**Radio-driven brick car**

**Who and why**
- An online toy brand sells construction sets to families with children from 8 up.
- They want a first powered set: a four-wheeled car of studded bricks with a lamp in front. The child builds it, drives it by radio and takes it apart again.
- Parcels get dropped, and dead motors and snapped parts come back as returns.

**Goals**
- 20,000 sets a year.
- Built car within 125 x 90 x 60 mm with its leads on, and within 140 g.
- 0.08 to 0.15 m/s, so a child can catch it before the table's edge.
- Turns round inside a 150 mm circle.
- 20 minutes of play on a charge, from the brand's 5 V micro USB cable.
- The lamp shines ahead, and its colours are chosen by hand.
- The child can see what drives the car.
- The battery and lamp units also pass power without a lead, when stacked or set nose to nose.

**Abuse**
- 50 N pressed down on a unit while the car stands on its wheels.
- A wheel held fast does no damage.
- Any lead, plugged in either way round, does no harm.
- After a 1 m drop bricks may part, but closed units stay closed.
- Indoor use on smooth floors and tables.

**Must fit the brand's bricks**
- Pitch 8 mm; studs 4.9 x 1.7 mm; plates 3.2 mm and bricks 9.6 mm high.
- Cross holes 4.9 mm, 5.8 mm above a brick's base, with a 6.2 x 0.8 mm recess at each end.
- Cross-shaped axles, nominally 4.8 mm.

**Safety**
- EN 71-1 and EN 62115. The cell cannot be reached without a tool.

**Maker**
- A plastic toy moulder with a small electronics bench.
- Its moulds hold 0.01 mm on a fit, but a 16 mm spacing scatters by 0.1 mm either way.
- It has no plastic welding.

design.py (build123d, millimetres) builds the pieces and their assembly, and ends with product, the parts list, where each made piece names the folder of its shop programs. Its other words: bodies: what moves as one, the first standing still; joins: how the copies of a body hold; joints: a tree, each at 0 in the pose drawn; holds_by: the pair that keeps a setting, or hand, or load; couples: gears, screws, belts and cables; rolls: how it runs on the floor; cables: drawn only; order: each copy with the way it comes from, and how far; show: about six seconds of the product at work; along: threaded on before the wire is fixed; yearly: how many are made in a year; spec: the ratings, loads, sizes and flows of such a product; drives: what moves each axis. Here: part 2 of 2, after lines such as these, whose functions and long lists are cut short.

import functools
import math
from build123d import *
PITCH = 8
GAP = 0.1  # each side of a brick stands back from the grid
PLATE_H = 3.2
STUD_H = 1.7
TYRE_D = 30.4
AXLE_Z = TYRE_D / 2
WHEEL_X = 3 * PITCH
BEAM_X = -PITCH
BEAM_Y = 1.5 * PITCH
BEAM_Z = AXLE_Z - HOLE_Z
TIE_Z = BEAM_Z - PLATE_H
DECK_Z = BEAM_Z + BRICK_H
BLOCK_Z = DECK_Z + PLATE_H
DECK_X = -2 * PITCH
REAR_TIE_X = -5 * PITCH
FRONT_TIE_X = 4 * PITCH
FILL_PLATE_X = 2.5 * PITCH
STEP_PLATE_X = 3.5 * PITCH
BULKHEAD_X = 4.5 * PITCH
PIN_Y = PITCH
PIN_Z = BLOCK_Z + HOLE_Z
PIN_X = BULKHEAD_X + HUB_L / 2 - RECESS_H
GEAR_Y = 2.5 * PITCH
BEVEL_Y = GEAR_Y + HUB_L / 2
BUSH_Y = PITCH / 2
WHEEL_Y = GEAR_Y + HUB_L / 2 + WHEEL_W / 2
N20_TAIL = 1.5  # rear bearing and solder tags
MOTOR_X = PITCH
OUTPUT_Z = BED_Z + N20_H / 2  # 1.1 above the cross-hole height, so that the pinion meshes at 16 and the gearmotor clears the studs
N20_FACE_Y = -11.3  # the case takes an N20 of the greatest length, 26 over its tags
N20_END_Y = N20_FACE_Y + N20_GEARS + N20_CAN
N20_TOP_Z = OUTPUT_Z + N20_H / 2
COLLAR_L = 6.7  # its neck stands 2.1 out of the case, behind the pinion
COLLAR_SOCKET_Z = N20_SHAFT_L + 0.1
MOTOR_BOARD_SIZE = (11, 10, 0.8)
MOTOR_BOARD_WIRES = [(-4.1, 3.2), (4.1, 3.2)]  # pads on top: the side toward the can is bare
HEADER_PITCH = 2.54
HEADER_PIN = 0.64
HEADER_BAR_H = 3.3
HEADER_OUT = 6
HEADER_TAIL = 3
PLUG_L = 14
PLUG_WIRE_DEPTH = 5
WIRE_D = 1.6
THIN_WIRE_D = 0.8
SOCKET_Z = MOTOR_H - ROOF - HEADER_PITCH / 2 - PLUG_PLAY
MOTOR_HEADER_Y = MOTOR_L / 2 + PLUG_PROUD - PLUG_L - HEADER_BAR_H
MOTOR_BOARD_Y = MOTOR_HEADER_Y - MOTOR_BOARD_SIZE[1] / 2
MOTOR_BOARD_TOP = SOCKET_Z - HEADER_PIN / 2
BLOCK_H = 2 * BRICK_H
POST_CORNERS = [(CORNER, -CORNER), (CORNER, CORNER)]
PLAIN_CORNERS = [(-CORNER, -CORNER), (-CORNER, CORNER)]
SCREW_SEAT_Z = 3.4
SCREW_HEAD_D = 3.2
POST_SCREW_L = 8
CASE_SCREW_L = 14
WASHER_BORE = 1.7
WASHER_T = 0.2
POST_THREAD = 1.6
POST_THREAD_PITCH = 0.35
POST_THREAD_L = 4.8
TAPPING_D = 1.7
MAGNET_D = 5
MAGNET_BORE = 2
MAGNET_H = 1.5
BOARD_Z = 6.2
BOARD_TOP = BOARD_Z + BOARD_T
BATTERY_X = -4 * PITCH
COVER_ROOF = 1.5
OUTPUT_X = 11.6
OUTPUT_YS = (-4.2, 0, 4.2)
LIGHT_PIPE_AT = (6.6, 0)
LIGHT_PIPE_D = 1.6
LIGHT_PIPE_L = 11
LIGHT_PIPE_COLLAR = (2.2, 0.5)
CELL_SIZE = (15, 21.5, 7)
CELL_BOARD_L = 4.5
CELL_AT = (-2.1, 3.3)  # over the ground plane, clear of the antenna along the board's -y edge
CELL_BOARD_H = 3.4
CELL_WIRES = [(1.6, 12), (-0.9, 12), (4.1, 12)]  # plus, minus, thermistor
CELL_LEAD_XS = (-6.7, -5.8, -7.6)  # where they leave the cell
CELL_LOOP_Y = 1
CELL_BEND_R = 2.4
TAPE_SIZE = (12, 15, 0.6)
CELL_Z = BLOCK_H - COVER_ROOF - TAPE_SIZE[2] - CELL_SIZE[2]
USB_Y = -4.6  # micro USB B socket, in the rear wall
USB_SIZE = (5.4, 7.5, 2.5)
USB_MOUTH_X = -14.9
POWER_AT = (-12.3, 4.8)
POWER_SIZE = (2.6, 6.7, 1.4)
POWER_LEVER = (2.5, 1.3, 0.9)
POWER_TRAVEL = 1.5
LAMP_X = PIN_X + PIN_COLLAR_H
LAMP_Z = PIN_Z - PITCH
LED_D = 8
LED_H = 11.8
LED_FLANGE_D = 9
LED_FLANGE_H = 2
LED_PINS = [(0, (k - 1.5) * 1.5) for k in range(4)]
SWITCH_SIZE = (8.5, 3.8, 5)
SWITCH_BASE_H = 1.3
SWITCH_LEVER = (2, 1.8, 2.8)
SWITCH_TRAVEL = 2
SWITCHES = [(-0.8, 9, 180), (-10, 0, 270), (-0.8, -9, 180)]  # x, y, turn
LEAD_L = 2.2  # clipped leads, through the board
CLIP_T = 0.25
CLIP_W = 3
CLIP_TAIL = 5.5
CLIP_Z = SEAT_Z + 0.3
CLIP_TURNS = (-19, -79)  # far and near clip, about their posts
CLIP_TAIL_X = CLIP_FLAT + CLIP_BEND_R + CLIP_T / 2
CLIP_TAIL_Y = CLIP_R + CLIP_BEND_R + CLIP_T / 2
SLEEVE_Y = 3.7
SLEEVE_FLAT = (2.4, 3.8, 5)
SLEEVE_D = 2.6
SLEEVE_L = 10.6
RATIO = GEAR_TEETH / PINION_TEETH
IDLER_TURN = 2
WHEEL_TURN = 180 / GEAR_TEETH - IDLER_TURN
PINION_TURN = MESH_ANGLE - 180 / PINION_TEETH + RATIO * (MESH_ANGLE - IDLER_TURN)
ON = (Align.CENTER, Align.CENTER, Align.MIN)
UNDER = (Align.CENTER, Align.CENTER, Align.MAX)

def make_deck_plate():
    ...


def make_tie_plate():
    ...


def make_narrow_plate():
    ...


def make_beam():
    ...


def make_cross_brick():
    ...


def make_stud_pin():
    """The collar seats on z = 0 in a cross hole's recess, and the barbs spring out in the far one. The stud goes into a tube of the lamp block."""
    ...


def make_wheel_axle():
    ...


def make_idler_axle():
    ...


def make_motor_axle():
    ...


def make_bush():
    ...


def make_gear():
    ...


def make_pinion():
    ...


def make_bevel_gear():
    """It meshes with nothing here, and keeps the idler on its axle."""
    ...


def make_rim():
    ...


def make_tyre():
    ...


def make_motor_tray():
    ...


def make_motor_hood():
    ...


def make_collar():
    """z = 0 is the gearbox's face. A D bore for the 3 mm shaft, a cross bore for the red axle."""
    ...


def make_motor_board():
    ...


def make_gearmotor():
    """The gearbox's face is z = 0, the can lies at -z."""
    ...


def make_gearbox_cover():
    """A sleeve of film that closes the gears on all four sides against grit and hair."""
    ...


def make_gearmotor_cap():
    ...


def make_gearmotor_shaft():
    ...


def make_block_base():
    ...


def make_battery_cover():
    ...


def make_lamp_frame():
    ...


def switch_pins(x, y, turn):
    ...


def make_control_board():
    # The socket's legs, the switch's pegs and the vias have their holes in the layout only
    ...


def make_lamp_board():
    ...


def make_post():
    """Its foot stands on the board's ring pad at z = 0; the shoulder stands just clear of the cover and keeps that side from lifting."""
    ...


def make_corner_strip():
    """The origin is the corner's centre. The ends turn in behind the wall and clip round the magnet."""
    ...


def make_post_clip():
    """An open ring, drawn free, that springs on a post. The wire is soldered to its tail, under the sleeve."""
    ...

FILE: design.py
# ================================================================ bought parts
def make_sleeve():
    wide, high, long = SLEEVE_FLAT
    with BuildPart() as part:
        with BuildSketch():
            RectangleRounded(wide, high, 0.9)
        extrude(amount=long)
        with BuildSketch(Plane.XY.offset(long)):
            RectangleRounded(wide, high, 0.9)
        with BuildSketch(Plane.XY.offset(long + 2)):
            RectangleRounded(SLEEVE_D, SLEEVE_D, SLEEVE_D / 2 - 0.1)
        loft(ruled=True)
        with BuildSketch(Plane.XY.offset(long + 2)):
            RectangleRounded(SLEEVE_D, SLEEVE_D, SLEEVE_D / 2 - 0.1)
        extrude(amount=SLEEVE_L - long - 2)
        Box(CLIP_T - 0.04, CLIP_W - 0.2, CLIP_TAIL_Y + CLIP_TAIL - SLEEVE_Y, align=ON, mode=Mode.SUBTRACT)
        with Locations((0, 0, long / 2)):
            Cylinder(WIRE_D / 2 + 0.05, SLEEVE_L, align=ON, mode=Mode.SUBTRACT)
    return part.part


def make_header_pins():
    with BuildPart() as part:
        with Locations((0, 0, -HEADER_TAIL)), GridLocations(HEADER_PITCH, 0, 2, 1):
            Box(HEADER_PIN, HEADER_PIN, HEADER_TAIL + HEADER_BAR_H + HEADER_OUT, align=ON)
    return part.part


def make_header_bar():
    with BuildPart() as part:
        Box(2 * HEADER_PITCH, HEADER_PITCH, HEADER_BAR_H, align=ON)
        add(make_header_pins(), mode=Mode.SUBTRACT)
    return part.part


def make_plug():
    with BuildPart() as part:
        Box(2 * HEADER_PITCH, HEADER_PITCH, PLUG_L, align=ON)
        chamfer(part.edges().group_by(Axis.Z)[0], 0.3)
        with GridLocations(HEADER_PITCH, 0, 2, 1):
            Box(HEADER_PIN - 0.04, HEADER_PIN - 0.04, HEADER_OUT + 0.5, align=ON, mode=Mode.SUBTRACT)  # the sprung contacts
            with Locations((0, 0, PLUG_L)):
                Box(WIRE_D + 0.2, WIRE_D + 0.2, PLUG_WIRE_DEPTH, align=UNDER, mode=Mode.SUBTRACT)
    return part.part


def make_magnet():
    with BuildPart() as part:
        Cylinder(MAGNET_D / 2, MAGNET_H, align=ON)
        Hole(MAGNET_BORE / 2)
    return part.part


def pan_screw(d, length, head_h, tip_d, tip_l):
    with BuildPart() as part:
        Cylinder(SCREW_HEAD_D / 2, head_h, align=ON)
        fillet(part.edges().sort_by(Axis.Z)[-1], 0.6)
        Cylinder(d / 2, length - tip_l, align=UNDER)
        with Locations((0, 0, -length)):
            Cone(tip_d / 2, d / 2, tip_l, align=ON)
        with Locations((0, 0, head_h)), PolarLocations(0, 2, angular_range=180):
            Box(1.6, 0.4, 0.7, align=UNDER, mode=Mode.SUBTRACT)
    return part.part


def make_post_screw():
    return pan_screw(POST_THREAD, POST_SCREW_L, 1.3, 1.2, 0.2)


def make_case_screw():
    return pan_screw(TAPPING_D, CASE_SCREW_L, 1.4, 0.3, 1.35)


def make_spring_washer():
    """Pressed flat. It locks the post screw and keeps the contact tight when the base creeps."""
    with BuildPart() as part:
        Cylinder(SCREW_HEAD_D / 2, WASHER_T, align=ON)
        Hole(WASHER_BORE / 2)
    return part.part


def make_cell():
    wide, long, high = CELL_SIZE
    with BuildPart() as part:
        with Locations((0, -CELL_BOARD_L / 2)):
            Box(wide, long - CELL_BOARD_L, high, align=ON)
        fillet(part.edges().filter_by(Axis.Y), 1.5)
    return part.part


def make_cell_protection():
    wide, long, high = CELL_SIZE
    with BuildPart() as part:
        with Locations((0, (long - CELL_BOARD_L) / 2, high / 2)):
            Box(wide - 3, CELL_BOARD_L, CELL_BOARD_H)
        fillet(part.faces().sort_by(Axis.Y)[-1].edges(), 0.5)
    return part.part


def make_cell_tape():
    with BuildPart() as part:
        Box(*TAPE_SIZE, align=ON)
    return part.part


def make_light_pipe():
    """Fitted from inside: its collar lies under the roof, so it cannot come out."""
    with BuildPart() as part:
        Cylinder(LIGHT_PIPE_D / 2, LIGHT_PIPE_L, align=UNDER)
        chamfer(part.edges().sort_by(Axis.Z)[-1], 0.15)
        with Locations((0, 0, -COVER_ROOF)):
            Cylinder(LIGHT_PIPE_COLLAR[0] / 2, LIGHT_PIPE_COLLAR[1], align=UNDER)
    return part.part


def make_usb_socket():
    """The mouth is at x = 0 and faces -x; it hangs under the board."""
    deep, wide, high = USB_SIZE
    with BuildPart() as part:
        with BuildSketch(Plane.YZ) as shell:
            Polygon((-wide / 2 + 0.9, 0), (-wide / 2, -0.9), (-wide / 2, -high), (wide / 2, -high), (wide / 2, -0.9), (wide / 2 - 0.9, 0), align=None)
        extrude(amount=deep, dir=(1, 0, 0))
        with BuildSketch(Plane.YZ):
            offset(shell.sketch_local, -0.3, kind=Kind.INTERSECTION)
            with Locations((0, 0.9 - high)):
                Rectangle(5, 0.6, mode=Mode.SUBTRACT)  # tongue
        extrude(amount=3.5, dir=(1, 0, 0), mode=Mode.SUBTRACT)
    return part.part


def make_power_switch():
    with BuildPart() as part:
        Box(*POWER_SIZE, align=UNDER)
        with Locations((-POWER_SIZE[0] / 2, 0, -POWER_SIZE[2] / 2)):
            Box(2, POWER_LEVER[1] + POWER_TRAVEL + 0.1, POWER_LEVER[2] + 0.1, mode=Mode.SUBTRACT)
    return part.part


def make_power_lever():
    with BuildPart() as part:
        with Locations((0.95 - POWER_SIZE[0] / 2, POWER_TRAVEL / 2, -POWER_SIZE[2] / 2)):
            Box(POWER_LEVER[0] + 0.95, *POWER_LEVER[1:], align=(Align.MAX, Align.CENTER, Align.CENTER))
    return part.part


def make_lamp():
    with BuildPart() as part:
        Cylinder(LED_D / 2, LED_H - LED_D / 2, align=ON)
        with Locations((0, 0, LED_H - LED_D / 2)):
            Sphere(LED_D / 2, arc_size1=0, align=ON)
        Cylinder(LED_FLANGE_D / 2, LED_FLANGE_H, align=ON)
        with Locations(*LED_PINS):
            Box(0.5, 0.5, LEAD_L, align=UNDER)
    return part.part


def make_switch_base():
    long, wide, _ = SWITCH_SIZE
    with BuildPart() as part:
        Box(long - 0.6, wide - 0.2, SWITCH_BASE_H, align=ON)
        with Locations(*switch_pins(0, 0, 0)):
            Box(0.6, 0.4, LEAD_L, align=UNDER)
    return part.part


def make_switch_frame():
    long, wide, high = SWITCH_SIZE
    with BuildPart() as part:
        Box(long, wide, high, align=ON)
        fillet(part.edges().group_by(Axis.Z)[-1].filter_by(Axis.Y), 0.4)
        Box(long - 0.6, wide, SWITCH_BASE_H, align=ON, mode=Mode.SUBTRACT)
        with Locations((0, 0, high)):
            Box(SWITCH_LEVER[0] + SWITCH_TRAVEL + 0.1, SWITCH_LEVER[1] + 0.1, 1, align=UNDER, mode=Mode.SUBTRACT)
        with BuildSketch(Plane.XZ.offset(wide / 2), Plane.XZ.offset(0.3 - wide / 2)):  # detent slots
            with Locations((0, 3)), GridLocations(SWITCH_TRAVEL, 0, 2, 1):
                SlotOverall(1.8, 0.6, rotation=90)
        extrude(amount=-0.3, mode=Mode.SUBTRACT)
    return part.part


def make_switch_lever():
    long, wide, high = SWITCH_LEVER
    with BuildPart() as part:
        with Locations((-SWITCH_TRAVEL / 2, 0, SWITCH_SIZE[2] - 0.95)):
            Box(long, wide, high + 0.95, align=ON)
        with Locations((-SWITCH_TRAVEL / 2, 0, SWITCH_SIZE[2] + high)), GridLocations(0.6, 0, 3, 1):
            Box(0.25, wide, 0.25, rotation=(0, 45, 0), mode=Mode.SUBTRACT)  # grip
    return part.part


# ================================================================ places
def on_axle(x, y, z, turn):
    """On the right side, y from the middle of the car."""
    return Location((x, -y, z), (90, 0, 0)) * Rot(0, 0, turn)


SIDES = [Location(), Rot(0, 0, 180)]  # the left drive is the right one turned half round
WHEELS = [(side, x) for side in SIDES for x in (WHEEL_X, -WHEEL_X)]  # right front, right rear, left rear, left front
MOTORS = [side * Pos(MOTOR_X, 0, BLOCK_Z) for side in SIDES]
GEARMOTORS = [motor * on_axle(0, -N20_FACE_Y, OUTPUT_Z, 0) for motor in MOTORS]
OUTPUTS = [gearmotor * Rot(0, 0, PINION_TURN) for gearmotor in GEARMOTORS]
BATTERY = Pos(BATTERY_X, 0, BLOCK_Z)
LAMP = Plane((LAMP_X, 0, LAMP_Z), x_dir=(0, 0, 1), z_dir=(1, 0, 0)).location
BLOCKS = [BATTERY, LAMP]
HEADERS = [BATTERY * Pos(OUTPUT_X, y, BOARD_TOP) for y in OUTPUT_YS] + [motor * Location((0, MOTOR_HEADER_Y, SOCKET_Z), (-90, 0, 0)) for motor in MOTORS]
PLUGS = [header * Pos(0, 0, HEADER_BAR_H) for header in HEADERS]
SWITCH_PLACES = [LAMP * Location((x, y, BOARD_TOP), turn) for x, y, turn in SWITCHES]
CLIPS = [LAMP * Location((x, y, CLIP_Z), turn) for (x, y), turn in zip(POST_CORNERS, CLIP_TURNS)]
SLEEVES = [clip * Location((CLIP_TAIL_X, SLEEVE_Y, CLIP_W / 2), (-90, 0, 0)) for clip in CLIPS]
CELL = BATTERY * Pos(*CELL_AT, CELL_Z)
POWER = BATTERY * Pos(*POWER_AT, BOARD_Z)

# ================================================================ leads
COIL_X = -8.5
COIL_Z = 49.2
COIL_PITCH = 10.3
COIL_FALL = 1.1  # a turn
COIL_R = (4.3, 3.8)  # across and high; the pair is wound to this shape
COIL_TURNS = 3.75


def spot(place, x, y, z):
    return [round(v, 2) for v in (place * Pos(x, y, z)).position]


def way(place, x, y, z):
    return [round(v, 3) for v in (place * Pos(x, y, z)).position - place.position]


def at_plug(plug, side):
    """From the crimp to the mouth of a plug."""
    return [spot(PLUGS[plug], side * HEADER_PITCH / 2, 0, z) for z in (PLUG_L - PLUG_WIRE_DEPTH, PLUG_L - 0.5)]


def at_clip(clip):
    """From the mouth of a sleeve to the clip's tail."""
    return [spot(SLEEVES[clip], 0, 0, z) for z in (SLEEVE_L, CLIP_TAIL_Y + CLIP_TAIL - SLEEVE_Y)]


def coil(shift):
    turns = [k / 8 for k in range(-1, round(8 * COIL_TURNS) + 1)]
    return [(COIL_X + shift + COIL_PITCH * t, -COIL_R[0] * math.sin(2 * math.pi * t), COIL_Z - COIL_FALL * t - COIL_R[1] * math.cos(2 * math.pi * t)) for t in turns]


def wire(d, colour, points):
    points = [Vector(*p) for p in points]
    steps = [(b - a).normalized() for a, b in zip(points, points[1:])]
    ways = [steps[0], steps[0], *[(a + b).normalized() for a, b in zip(steps[1:-2], steps[2:-1])], steps[-1], steps[-1]]
    return {"d": d, "finish": f"{colour} plastic", "through": [["frame", [round(v, 2) for v in p], [round(v, 3) for v in w]] for p, w in zip(points, ways)]}


def brush_wire(motor, side):
    """From a pad on the motor board, beside the plug and down behind the can to a solder tag."""
    x, y = MOTOR_BOARD_WIRES[side > 0]
    y, tag_y = MOTOR_BOARD_Y + y, N20_END_Y + N20_TAIL / 2
    path = [(x, y, MOTOR_BOARD_TOP), (x, y + 0.2, MOTOR_BOARD_TOP + 0.3), (side * 4.8, y + 3.5, SOCKET_Z + 0.5), (side * 4.8, N20_END_Y - 3, SOCKET_Z), (side * 4.6, tag_y, N20_TOP_Z - 1.5), (side * 4.2, tag_y, OUTPUT_Z + 1.5), (side * 4.2, tag_y, OUTPUT_Z)]
    return wire(THIN_WIRE_D, "red" if side < 0 else "black", [spot(motor, *p) for p in path])


def cell_wire(pole):
    """From the control board to the cell in a loop under the cell, so that the board lifts out with its leads on."""
    (x, y), back = CELL_WIRES[pole], CELL_LEAD_XS[pole]
    level, half = CELL_Z + (CELL_SIZE[2] - CELL_BOARD_H) / 2 - CELL_BEND_R, (x - back) / 2
    angles = [k * math.pi / 4 for k in range(5)]
    bend = [(y - CELL_BEND_R * (1 - math.cos(a)), CELL_BEND_R * (1 - math.sin(a))) for a in angles[:3]]
    path = [(x, y, BOARD_TOP), *[(x, along, level - off) for along, off in bend],
            *[(back + half + half * math.cos(a), CELL_LOOP_Y - half * math.sin(a), level) for a in angles],
            *[(back, along, level + off) for along, off in bend[::-1]], (back, y, level + CELL_BEND_R + 0.3)]
    return wire(THIN_WIRE_D, ("red", "black", "white")[pole], [spot(BATTERY, *p) for p in path])


if __name__ == "__main__":
    beam, cross_brick, tie_plate, narrow_plate, stud_pin = make_beam(), make_cross_brick(), make_tie_plate(), make_narrow_plate(), make_stud_pin()
    wheel_axle, idler_axle, motor_axle, bush = make_wheel_axle(), make_idler_axle(), make_motor_axle(), make_bush()
    gear, pinion, bevel_gear, rim, tyre = make_gear(), make_pinion(), make_bevel_gear(), make_rim(), make_tyre()
    tray, hood, collar, motor_board = make_motor_tray(), make_motor_hood(), make_collar(), make_motor_board()
    gearmotor, gearmotor_cap, gearmotor_shaft = make_gearmotor(), make_gearmotor_cap(), make_gearmotor_shaft()
    base, post, strip, magnet, post_screw, case_screw = make_block_base(), make_post(), make_corner_strip(), make_magnet(), make_post_screw(), make_case_screw()
    washer, gearbox_cover = make_spring_washer(), make_gearbox_cover()
    header_bar, header_pins, plug, clip, sleeve = make_header_bar(), make_header_pins(), make_plug(), make_post_clip(), make_sleeve()
    switch_base, switch_frame, switch_lever = make_switch_base(), make_switch_frame(), make_switch_lever()
    assembly = Compound(children=[
        *[Pos(x, 0, TIE_Z) * tie_plate for x in (FRONT_TIE_X, REAR_TIE_X)],  # Tie plate
        *[Pos(BEAM_X, y, BEAM_Z) * beam for y in (-BEAM_Y, BEAM_Y)],  # Beam
        *[Location((BULKHEAD_X, 0, z), 90) * cross_brick for z in (BEAM_Z, BLOCK_Z)],  # Cross brick
        Pos(DECK_X, 0, DECK_Z) * make_deck_plate(),  # Deck plate-1
        Pos(FRONT_TIE_X, 0, DECK_Z) * tie_plate,  # Orange plate-1
        *[Pos(x, 0, z) * narrow_plate for x, z in ((FILL_PLATE_X, DECK_Z), (STEP_PLATE_X, BLOCK_Z))],  # Narrow plate
        *[Location((PIN_X, y, PIN_Z), (0, 90, 0)) * stud_pin for y in (-PIN_Y, PIN_Y)],  # Stud pin
        *[side * on_axle(x, GAP, AXLE_Z, WHEEL_TURN) * wheel_axle for side, x in WHEELS],  # Wheel axle
        *[side * on_axle(x, BUSH_Y, AXLE_Z, WHEEL_TURN) * bush for side, x in WHEELS],  # Bush
        *[side * on_axle(x, GEAR_Y, AXLE_Z, WHEEL_TURN) * gear for side, x in WHEELS],  # Gear
        *[side * on_axle(x, WHEEL_Y, AXLE_Z, WHEEL_TURN) * rim for side, x in WHEELS],  # Rim
        *[side * on_axle(x, WHEEL_Y, AXLE_Z, WHEEL_TURN) * tyre for side, x in WHEELS],  # Tyre
        *[side * on_axle(0, GAP, AXLE_Z, IDLER_TURN) * idler_axle for side in SIDES],  # Idler axle
        *[side * on_axle(0, BUSH_Y, AXLE_Z, IDLER_TURN) * bush for side in SIDES],  # Bush
        *[side * on_axle(0, GEAR_Y, AXLE_Z, IDLER_TURN) * gear for side in SIDES],  # Gear
        *[side * on_axle(0, BEVEL_Y, AXLE_Z, IDLER_TURN) * bevel_gear for side in SIDES],  # Bevel gear
        *[place * tray for place in MOTORS],  # Motor tray
        *[place * hood for place in MOTORS],  # Motor hood
        *[place * Pos(0, MOTOR_BOARD_Y, MOTOR_BOARD_TOP - MOTOR_BOARD_SIZE[2]) * motor_board for place in MOTORS],  # Motor board
        *[place * gearmotor for place in GEARMOTORS],  # Gearmotor
        *[place * gearbox_cover for place in GEARMOTORS],  # Gearbox cover
        *[place * gearmotor_cap for place in GEARMOTORS],  # Gearmotor cap
        *[place * gearmotor_shaft for place in OUTPUTS],  # Gearmotor shaft
        *[place * collar for place in OUTPUTS],  # Collar
        *[place * Pos(0, 0, COLLAR_SOCKET_Z) * motor_axle for place in OUTPUTS],  # Motor axle
        *[place * Pos(0, 0, COLLAR_L) * pinion for place in OUTPUTS],  # Pinion
        *[block * base for block in BLOCKS],  # Block base
        BATTERY * make_battery_cover(),  # Battery cover-1
        BATTERY * Pos(0, 0, BOARD_Z) * make_control_board(),  # Control board-1
        CELL * make_cell(),  # Cell-1
        CELL * make_cell_protection(),  # Cell protection-1
        CELL * Pos(0, -CELL_BOARD_L / 2, CELL_SIZE[2]) * make_cell_tape(),  # Cell tape-1
        BATTERY * Pos(*LIGHT_PIPE_AT, BLOCK_H) * make_light_pipe(),  # Light pipe-1
        BATTERY * Pos(USB_MOUTH_X, USB_Y, BOARD_Z) * make_usb_socket(),  # USB socket-1
        POWER * make_power_switch(),  # Power switch-1
        POWER * make_power_lever(),  # Power lever-1
        LAMP * make_lamp_frame(),  # Lamp frame-1
        LAMP * Pos(0, 0, BOARD_Z) * make_lamp_board(),  # Lamp board-1
        LAMP * Pos(0, 0, BOARD_TOP) * make_lamp(),  # Lamp-1
        *[place * switch_base for place in SWITCH_PLACES],  # Switch base
        *[place * switch_frame for place in SWITCH_PLACES],  # Switch frame
        *[place * switch_lever for place in SWITCH_PLACES],  # Switch lever
        *[block * Pos(x, y, BOARD_TOP) * post for block in BLOCKS for x, y in POST_CORNERS],  # Post
        *[block * Pos(x, y, BOARD_Z - MAGNET_H) * magnet for block in BLOCKS for x, y in POST_CORNERS],  # Magnet
        *[block * Location((x, y, PLATE_H), 0 if y > 0 else -90) * strip for block in BLOCKS for x, y in POST_CORNERS],  # Corner strip
        *[block * Pos(x, y, SCREW_SEAT_Z - WASHER_T) * washer for block in BLOCKS for x, y in POST_CORNERS],  # Spring washer
        *[block * Location((x, y, SCREW_SEAT_Z - WASHER_T), (180, 0, 0)) * post_screw for block in BLOCKS for x, y in POST_CORNERS],  # Post screw
        *[block * Location((x, y, SCREW_SEAT_Z), (180, 0, 0)) * case_screw for block in BLOCKS for x, y in PLAIN_CORNERS],  # Case screw
        *[place * header_bar for place in HEADERS],  # Header bar
        *[place * header_pins for place in HEADERS],  # Header pins
        *[place * plug for place in PLUGS],  # Plug
        *[place * clip for place in CLIPS],  # Post clip
        *[place * sleeve for place in SLEEVES],  # Sleeve
    ])


ORANGE, SKY, PURPLE, YELLOW = "#fb9560", "#12a5e8", "#a57cd0", "#fbe000"
DARK, LIGHT = "#4b5760 plastic", "#b4bcc6 plastic"
N20 = "micro metal gear motor N20, 50:1, 3.7 V, 200 rpm, 12 mN m rated, 37 mN m and 0.71 A stalled, short shaft, dust sleeve"
WHEEL_RATED, WHEEL_PEAK = 0.025, 0.078  # N m a side
SLIDE_SWITCH = "slide switch SPDT, 8.5 x 3.8 x 5, 2 mm travel, 0.5 A"
POWER_SWITCH = "slide switch SPDT MSK-12C02, right angle, 2.5 mm knob, 1.5 mm travel, 50 mA"
HEADER = "two-way pin strip, 2.54 mm, plain bar 3.3 high, 3 A"
POUCH = "lithium polymer pouch cell 701520, 3.7 V, 150 mAh, 15 C, with protection board and 10k thermistor, three leads"
WHEEL_NAMES = ["right front wheel", "right rear wheel", "left rear wheel", "left front wheel"]
SIDE_NAMES = ["right", "left"]
OUT = [[0, -1, 0], [0, 1, 0]]  # out of the right and the left side
UP, DOWN, AHEAD, BEHIND = [0, 0, 1], [0, 0, -1], [1, 0, 0], [-1, 0, 0]
ACROSS = [0, 1, 0]


def made(folder, material, finish, **more):
    return {"folder": folder, "material": material, "finish": finish, **more}


def bought(name, material, finish, grams, **more):
    return {"bought": name, "material": material, "finish": finish, "grams": grams, **more}


def copies(name, *numbers):
    return [f"{name}-{n}" for n in numbers]


def put(names, direction, travel):
    return {"put": names, "from": direction, "travel": travel}


def side_steps(s):
    """One beam with its three axles, bushes and gears; s is 0 on the right."""
    wheels, idler, inward = (2 * s + 1, 2 * s + 2), 5 + s, OUT[1 - s]
    return [{"group": f"{SIDE_NAMES[s]} side", "steps": [
        {"put": [f"Beam-{s + 1}"]},
        put(copies("Wheel axle", *wheels) + [f"Idler axle-{s + 1}"], OUT[s], 20),
        put(copies("Bush", *wheels, idler), inward, 10),
        put([f"Gear-{idler}"], OUT[s], 26),
        put(copies("Gear", *wheels), OUT[s], 26)]}]


def motor_steps(s):
    """Board and gearmotor are wired together first, then laid one after the other in the upturned hood."""
    n = s + 1
    return [
        {"group": f"drive {n}", "steps": [{"put": [f"Gearmotor-{n}", f"Gearbox cover-{n}", f"Gearmotor cap-{n}", f"Gearmotor shaft-{n}"]}, put([f"Collar-{n}"], OUT[s], 6)]},
        {"group": f"motor board {n}", "steps": [{"put": [f"Motor board-{n}"]}, put([f"Header bar-{n + 3}", f"Header pins-{n + 3}"], UP, 5)]},
        {"group": f"motor block {n}", "steps": [{"put": [f"Motor hood-{n}"]}, put([f"@motor board {n}"], DOWN, 15), put([f"@drive {n}"], DOWN, 15), put([f"Motor tray-{n}"], DOWN, 8)]}]


def closing_steps(b, top, under):
    """Strips, magnets, base, posts and screws close the battery block (b = 0) or the lamp block."""
    pair = (2 * b + 1, 2 * b + 2)
    return [put(copies("Magnet", *pair), under, 6), put(copies("Corner strip", *pair), under, 6), put([f"Block base-{b + 1}"], under, 8),
            put(copies("Case screw", *pair), under, 18), put(copies("Post", *pair), top, 12), put(copies("Spring washer", *pair), under, 8), put(copies("Post screw", *pair), under, 14)]


product = {
    "name": "Brick-built radio car",
    "yearly": 20000,
    "pieces": {
        "Tie plate": made("tie_plate", "ABS", DARK),
        "Orange plate": made("tie_plate", "ABS", "#f07d12 plastic"),
        "Narrow plate": made("narrow_plate", "ABS", DARK),
        "Deck plate": made("deck_plate", "ABS", DARK),
        "Beam": made("beam", "ABS", DARK),
        "Cross brick": made("cross_brick", "ABS", DARK),
        "Stud pin": made("stud_pin", "acetal (POM)", LIGHT),
        "Wheel axle": made("wheel_axle", "PA66-GF30", LIGHT),
        "Idler axle": made("idler_axle", "acetal (POM)", "#75828e plastic"),
        "Motor axle": made("motor_axle", "acetal (POM)", "#e81c14 plastic"),
        "Bush": made("bush", "ABS", LIGHT),
        "Gear": made("gear", "acetal (POM)", "#404c56 plastic"),
        "Pinion": made("pinion", "PA6", DARK),
        "Bevel gear": made("bevel_gear", "acetal (POM)", LIGHT),
        "Rim": made("rim", "ABS", "#66727c plastic"),
        "Tyre": made("tyre", "TPE", "black rubber"),
        "Motor tray": made("motor_tray", "PC", "clear"),
        "Motor hood": made("motor_hood", "PC", "clear"),
        "Collar": made("collar", "acetal (POM)", "white plastic"),
        # The three boards' finish is solder mask
        "Motor board": made("motor_board", "FR4", "white plastic"),
        "Block base": made("block_base", "PC", "clear"),
        "Battery cover": made("battery_cover", "ABS", "#0689ec plastic"),

        "Control board": made("control_board", "FR4", "green plastic"),
        "Lamp frame": made("lamp_frame", "ABS", "#f2f50c plastic"),
        "Lamp board": made("lamp_board", "FR4", "white plastic"),
        "Post": made("post", "cold-heading steel C10C", "nickel", threads=[{"male": False, "d": POST_THREAD, "pitch": POST_THREAD_PITCH, "from": [0, 0, 0], "to": [0, 0, POST_THREAD_L]}]),
        "Corner strip": made("corner_strip", "steel DC01", "nickel", flexible=True),
        "Post clip": made("post_clip", "phosphor bronze", "nickel", flexible=True),
        "Gearmotor": bought(N20, "steel", "zinc steel", 8),
        "Gearbox cover": bought(N20, "polyester film", "black plastic", 0.04),
        "Gearmotor cap": bought(N20, "nylon, brass tags", "black plastic", 0.5),
        "Gearmotor shaft": bought(N20, "steel shaft, brass gear", "brass", 1),
        "Cell": bought(POUCH, "foil pouch, lithium polymer", "silver foil", 3.6),
        "Cell protection": bought(POUCH, "circuit board under polyimide tape", "yellow tape", 0.4),
        "Cell tape": bought("double-sided foam tape 12 x 15 x 0.6", "foam", "white foam", 0.05),
        "Light pipe": bought("light pipe 1.6 x 11, with collar, pressed in from behind", "PC", "clear", 0.03),
        "USB socket": bought("micro USB B socket, 5 V 1.8 A", "stainless steel", "steel", 0.25),
        "Power switch": bought(POWER_SWITCH, "steel", "steel", 0.1),
        "Power lever": bought(POWER_SWITCH, "nylon", "black plastic", 0.01),
        "Lamp": bought("LED 8 mm, three colours, common anode, frosted, 3 x 20 mA", "epoxy", "#eceeee plastic", 0.7),
        "Switch base": bought(SLIDE_SWITCH, "phenolic laminate, brass pins", "#7a5a1c plastic", 0.08),
        "Switch frame": bought(SLIDE_SWITCH, "steel", "nickel", 0.25),
        "Switch lever": bought(SLIDE_SWITCH, "pom", "black plastic", 0.03),
        # North is up under a block's +y post and down under the other, so that two blocks attract nose to nose.
        "Magnet": bought("ring magnet 5 x 2 x 1.5, neodymium, nickel-plated", "neodymium", "nickel", 0.19),
        "Post screw": {"bought": "ISO7045 M1.6x8"},
        "Case screw": {"bought": "TAPPING 1.7x14"},
        "Spring washer": bought("curved spring washer 1.7 x 3.2 x 0.2", "spring steel", "zinc steel", 0.01),
        "Header bar": bought(HEADER, "pbt, glass-filled", "black plastic", 0.05),
        "Header pins": bought(HEADER, "brass, gold flash", "gold", 0.08),
        "Plug": bought("crimp plug 1x2, 2.54 mm pitch, 14 long, with two socket contacts, 3 A", "nylon, brass contacts", "black plastic", 0.3),
        "Sleeve": bought("insulating sleeve for 2.8 mm terminals", "soft PVC", "clear", 0.07),
    },
    "bodies": {
        "frame": [],
        **{f"{side} output": [f"{name}-{s + 1}" for name in ("Gearmotor shaft", "Collar", "Motor axle", "Pinion")] for s, side in enumerate(SIDE_NAMES)},
        **{f"{side} idler": [f"Idler axle-{s + 1}", f"Bush-{s + 5}", f"Gear-{s + 5}", f"Bevel gear-{s + 1}"] for s, side in enumerate(SIDE_NAMES)},
        **{wheel: [f"{name}-{w + 1}" for name in ("Wheel axle", "Bush", "Gear", "Rim", "Tyre")] for w, wheel in enumerate(WHEEL_NAMES)},
        **{f"{colour} lever": [f"Switch lever-{k + 1}"] for k, colour in enumerate(("blue", "red", "green"))},
        "power lever": ["Power lever-1"],
    },
    "joins": [
        # Studs and cross bores are friction fits that a child pulls apart; the tyres are stretched on.
        *[[f"Beam-{b}", other, "press"] for b in (1, 2) for other in ("Tie plate-1", "Tie plate-2", "Deck plate-1", "Narrow plate-1", "Orange plate-1")],
        ["Cross brick-1", "Tie plate-1", "press"], ["Cross brick-1", "Orange plate-1", "press"],
        ["Cross brick-2", "Orange plate-1", "press"], ["Narrow plate-2", "Orange plate-1", "press"],
        *[[f"Stud pin-{n}", other, how] for n in (1, 2) for other, how in (("Cross brick-2", "snap"), ("Block base-2", "press"))],
        *[["Deck plate-1", block, "press"] for block in ("Block base-1", "Motor tray-1", "Motor tray-2")],
        *[[f"Wheel axle-{n}", f"{name}-{n}", "press"] for n in range(1, 5) for name in ("Bush", "Gear", "Rim")],
        *[[f"Rim-{n}", f"Tyre-{n}", "press"] for n in range(1, 5)],
        *[[f"Idler axle-{n}", other, "press"] for n in (1, 2) for other in (f"Bush-{n + 4}", f"Gear-{n + 4}", f"Bevel gear-{n}")],
        *[[f"{a}-{n}", f"{b}-{n}", how] for n in (1, 2) for a, b, how in (
            ("Gearmotor shaft", "Collar", "press"), ("Motor axle", "Collar", "press"), ("Motor axle", "Pinion", "press"),
            ("Motor hood", "Motor tray", "snap"), ("Motor hood", "Motor board", "press"), ("Post clip", "Sleeve", "press"))],
        *[[f"Header pins-{n}", board, "solder"] for n, board in enumerate(["Control board-1"] * 3 + copies("Motor board", 1, 2), 1)],
        *[[f"Header pins-{n}", f"Plug-{n}", "press"] for n in range(1, 6)],  # a plug holds by its sprung contacts
        ["Cell protection-1", "Cell-1", "weld"],  # sold as one, joined by two spot-welded nickel tabs that are left out
        ["Cell tape-1", "Cell-1", "glue"], ["Cell tape-1", "Battery cover-1", "glue"], ["Light pipe-1", "Battery cover-1", "press"],
        ["USB socket-1", "Control board-1", "solder"], ["Power switch-1", "Control board-1", "solder"],
        *[[part, "Lamp board-1", "solder"] for part in ["Lamp-1", *copies("Switch base", 1, 2, 3)]],
        *[[f"Corner strip-{n}", f"Magnet-{n}", "clamp"] for n in range(1, 5)],
        ["Post clip-1", "Post-3", "clamp"], ["Post clip-2", "Post-4", "clamp"],
    ],
    "joints": [
        *[{"name": f"{side} motor", "type": "hinge", "on": "frame", "moves": f"{side} output", "at": spot(GEARMOTORS[s], 0, 0, 0), "axis": ACROSS} for s, side in enumerate(SIDE_NAMES)],
        *[{"name": f"{side} idler", "type": "hinge", "on": "frame", "moves": f"{side} idler", "at": spot(SIDES[s], 0, -BEAM_Y, AXLE_Z), "axis": ACROSS} for s, side in enumerate(SIDE_NAMES)],
        *[{"name": wheel, "type": "hinge", "on": "frame", "moves": wheel, "at": spot(side, x, -BEAM_Y, AXLE_Z), "axis": ACROSS} for wheel, (side, x) in zip(WHEEL_NAMES, WHEELS)],
        # Each switch is held at its ends by a detent inside it, which is left out
        *[{"name": f"{colour} switch", "type": "slide", "on": "frame", "moves": f"{colour} lever", "at": spot(place, 0, 0, SWITCH_SIZE[2]), "axis": way(place, 1, 0, 0), "range": [0, SWITCH_TRAVEL],
           "holds_by": [f"Switch lever-{k + 1}", f"Switch frame-{k + 1}"]} for k, (colour, place) in enumerate(zip(("blue", "red", "green"), SWITCH_PLACES))],
        {"name": "power switch", "type": "slide", "on": "frame", "moves": "power lever", "at": spot(POWER, 0, 0, -POWER_SIZE[2] / 2), "axis": OUT[0], "range": [0, POWER_TRAVEL], "holds_by": ["Power lever-1", "Power switch-1"]},
    ],
    # Power runs from the motor through pinion and idler to both wheels of a side. The chain is listed from the rear wheel, whose rating stands for the whole side
    "couples": [
        *[{"follows": f"{side} idler", "drive": f"{side} rear wheel", "ratio": -1, "between": [f"Gear-{s + 5}", f"Gear-{s + 2}"]} for s, side in enumerate(SIDE_NAMES)],
        *[{"follows": f"{side} front wheel", "drive": f"{side} idler", "ratio": -1, "between": [f"Gear-{3 * s + 1}", f"Gear-{s + 5}"]} for s, side in enumerate(SIDE_NAMES)],
        *[{"follows": f"{side} motor", "drive": f"{side} idler", "ratio": -RATIO, "between": [f"Pinion-{s + 1}", f"Gear-{s + 5}"]} for s, side in enumerate(SIDE_NAMES)],
    ],
    # 200 rpm through 3:1 at 70 %: 67 rpm at the wheels, 106 mm a second. The tyres slip at 0.008 N m a side.
    # A wheel held fast asks 2.1 N at most of each stud under its motor block, which holds about 4 N, until the block's fuse opens.
    "drives": [{"joint": f"{side} rear wheel", "by": [f"Gearmotor-{s + 1}", f"Gearmotor shaft-{s + 1}"], "rated": WHEEL_RATED, "peak": WHEEL_PEAK, "speed": 400} for s, side in enumerate(SIDE_NAMES)],
    "rolls": {"along": AHEAD, "wheels": [[wheel, f"Tyre-{w + 1}"] for w, wheel in enumerate(WHEEL_NAMES)]},
    # Rails: BAT, the cell, 3.7 V 2.2 A. VM, behind the power switch's transistor, 3.7 V 2 A: three DRV8837 bridges of 1.8 A, and the battery block's posts by a 0.5 A resettable fuse.
    #   +3V0, from the regulator, 20 mA: radio and bridge logic. VBUS, micro USB, 5 V 0.1 A: the charger, which watches the cell's thermistor, and works only with the power switch off; the status light stays lit until the cell is full.
    # Each motor block has a resettable fuse that holds 0.25 A and opens at 0.5 A.
    # Output A (plug 1), orange and blue to plug 5: the rear motor, left wheels, 0.71 A stalled. Output B (plug 2), yellow and purple to the clips: the lamp, 35 mA at 3.7 V and 55 mA on a full cell with all three colours on.
    # Output C (plug 3), orange and blue to plug 4: the front motor, right wheels, 0.71 A stalled. Red and black: motor boards to brushes, cell to control board. White: thermistor to charger.
    # The plugs go in either way round: that reverses a motor, and the lamp has a bridge. There is no brake, encoder, sensor or stop button; the power switch cuts every output.
    "cables": [
        wire(WIRE_D, ORANGE, [*at_plug(0, 1), (-19, -8.5, 50), (-19.5, -14, 49.5), (-20.3, -20, 48.3), (-20, -25, 46), (-18.5, -28.5, 43), (-15.5, -30, 40), (-12, -29, 37.3), (-9.8, -25.5, 35.8), *at_plug(4, 1)[::-1]]),
        wire(WIRE_D, SKY, [*at_plug(0, -1), (-22, -8.5, 50), (-23, -14, 49.7), (-23, -20, 48.8), (-20.7, -26, 47), (-16, -29.5, 44), (-11, -30.7, 41), (-7.5, -29, 38), (-6.7, -25, 36), *at_plug(4, -1)[::-1]]),
        wire(WIRE_D, ORANGE, [*at_plug(2, 1), (-17.5, 8.5, 50.1), (-13, 14, 49.6), (-9.5, 19.5, 47), (-5, 24.5, 43), (0, 28, 39.5), (4.5, 28.5, 37), (6.7, 25, 35.7), *at_plug(3, -1)[::-1]]),
        wire(WIRE_D, SKY, [*at_plug(2, -1), (-20.3, 8.5, 49.4), (-16, 14, 47.6), (-9.8, 22.4, 44.6), (-2.8, 28, 43.2), (4, 30.2, 39.8), (8.3, 29, 37.2), (9.3, 25, 35.7), *at_plug(3, 1)[::-1]]),
        wire(WIRE_D, YELLOW, [*at_plug(1, 1), (-17.2, -0.3, 49.9), (-13.5, 0.8, 51.1), (-11, 3.8, 49.5), *coil(0), (33.5, 2.8, 42), (38.2, 0, 39.6), (44, -3.5, 40), (49, -7, 40.9), (53.6, -5.6, 40.3), *at_clip(0)]),
        wire(WIRE_D, PURPLE, [*at_plug(1, -1), (-19.4, -0.3, 50.7), (-15.2, 1.2, 52.6), (-12.9, 4.3, 49.8), *coil(-1.1 * WIRE_D), (31, 2, 42), (35, -2, 42.8), (40.3, -6, 46.7), (46.8, -10, 50.6), (52, -12.7, 50.8), *at_clip(1)]),
        *[brush_wire(motor, side) for motor in MOTORS for side in (-1, 1)],
        *[cell_wire(pole) for pole in range(len(CELL_WIRES))],
    ],
    "order": [
        *side_steps(0), *side_steps(1), *motor_steps(0), *motor_steps(1),
        {"group": "control board", "steps": [
            {"put": ["Control board-1"]},
            put(["USB socket-1"], DOWN, 5), put(["Power switch-1", "Power lever-1"], DOWN, 5),
            *[put([f"Header bar-{n}", f"Header pins-{n}"], UP, 6) for n in (1, 2, 3)]]},
        {"group": "battery block", "steps": [
            {"put": ["Battery cover-1"]},
            put(["Light pipe-1"], DOWN, 18), put(["Cell tape-1"], DOWN, 18), put(["Cell-1", "Cell protection-1"], DOWN, 18), put(["@control board"], DOWN, 15),
            *closing_steps(0, UP, DOWN)]},
        {"group": "lamp board", "steps": [
            {"put": ["Lamp board-1"]},
            put(["Lamp-1"], AHEAD, 5),
            *[put([f"Switch {part}-{n}" for part in ("base", "frame", "lever")], AHEAD, 5) for n in (1, 2, 3)]]},
        {"group": "lamp block", "steps": [{"put": ["Lamp frame-1"]}, put(["@lamp board"], BEHIND, 18), *closing_steps(1, AHEAD, BEHIND)]},
        *[{"group": f"wheel {n}", "steps": [{"put": [f"Rim-{n}"]}, put([f"Tyre-{n}"], OUT[n > 2], 16)]} for n in range(1, 5)],
        *[{"group": f"terminal {n}", "steps": [{"put": [f"Post clip-{n}"]}, put([f"Sleeve-{n}"], way(SLEEVES[n - 1], 0, 0, 1), 8)]} for n in (1, 2)],
        {"put": copies("Tie plate", 1, 2)},
        put(["@right side"], UP, 20), put(["@left side"], UP, 20), put(["Cross brick-1"], UP, 15),
        *[put([name], UP, 15) for name in ("Deck plate-1", "Narrow plate-1", "Orange plate-1", "Narrow plate-2", "Cross brick-2")],
        put(copies("Stud pin", 1, 2), AHEAD, 10),
        put(["@motor block 1"], UP, 15), put(["@motor block 2"], UP, 20), put(["@battery block"], UP, 22), put(["@lamp block"], AHEAD, 8),
        *[put([f"{name}-{s + 1}"], OUT[s], 14) for s in (0, 1) for name in ("Motor axle", "Pinion", "Bevel gear")],
        *[put([f"@wheel {n}"], OUT[n > 2], 20) for n in range(1, 5)],
        put(copies("Plug", 1, 2, 3), UP, 14), put(["Plug-4"], OUT[1], 14), put(["Plug-5"], OUT[0], 14),
        put(["@terminal 1"], AHEAD, 12), put(["@terminal 2"], AHEAD, 12),
    ],
    "show": [
        {"move": {"power switch": POWER_TRAVEL}, "seconds": 0.4},
        {"move": {"blue switch": SWITCH_TRAVEL, "red switch": SWITCH_TRAVEL, "green switch": SWITCH_TRAVEL}, "light": True, "seconds": 0.6},
        {"move": {"roll": round(math.pi * TYRE_D * 8 / RATIO, 1)}, "seconds": 2.5, "steady": True},
        {"move": {"roll": 0}, "seconds": 2.5, "steady": True},
    ],
    "spec": {
        "grams": 118,
        "size": [110, 80, None],
        "loads": [*[{"joint": f"{side} rear wheel", "newton_metres": WHEEL_PEAK} for side in SIDE_NAMES],  # stalled
                  {"on": "Battery cover-1", "newtons": 50, "way": DOWN, "at": spot(BATTERY, PITCH / 2, PITCH / 2, BLOCK_H + STUD_H)}],  # a child presses the block home
        "volts": 3.7,
    },
}
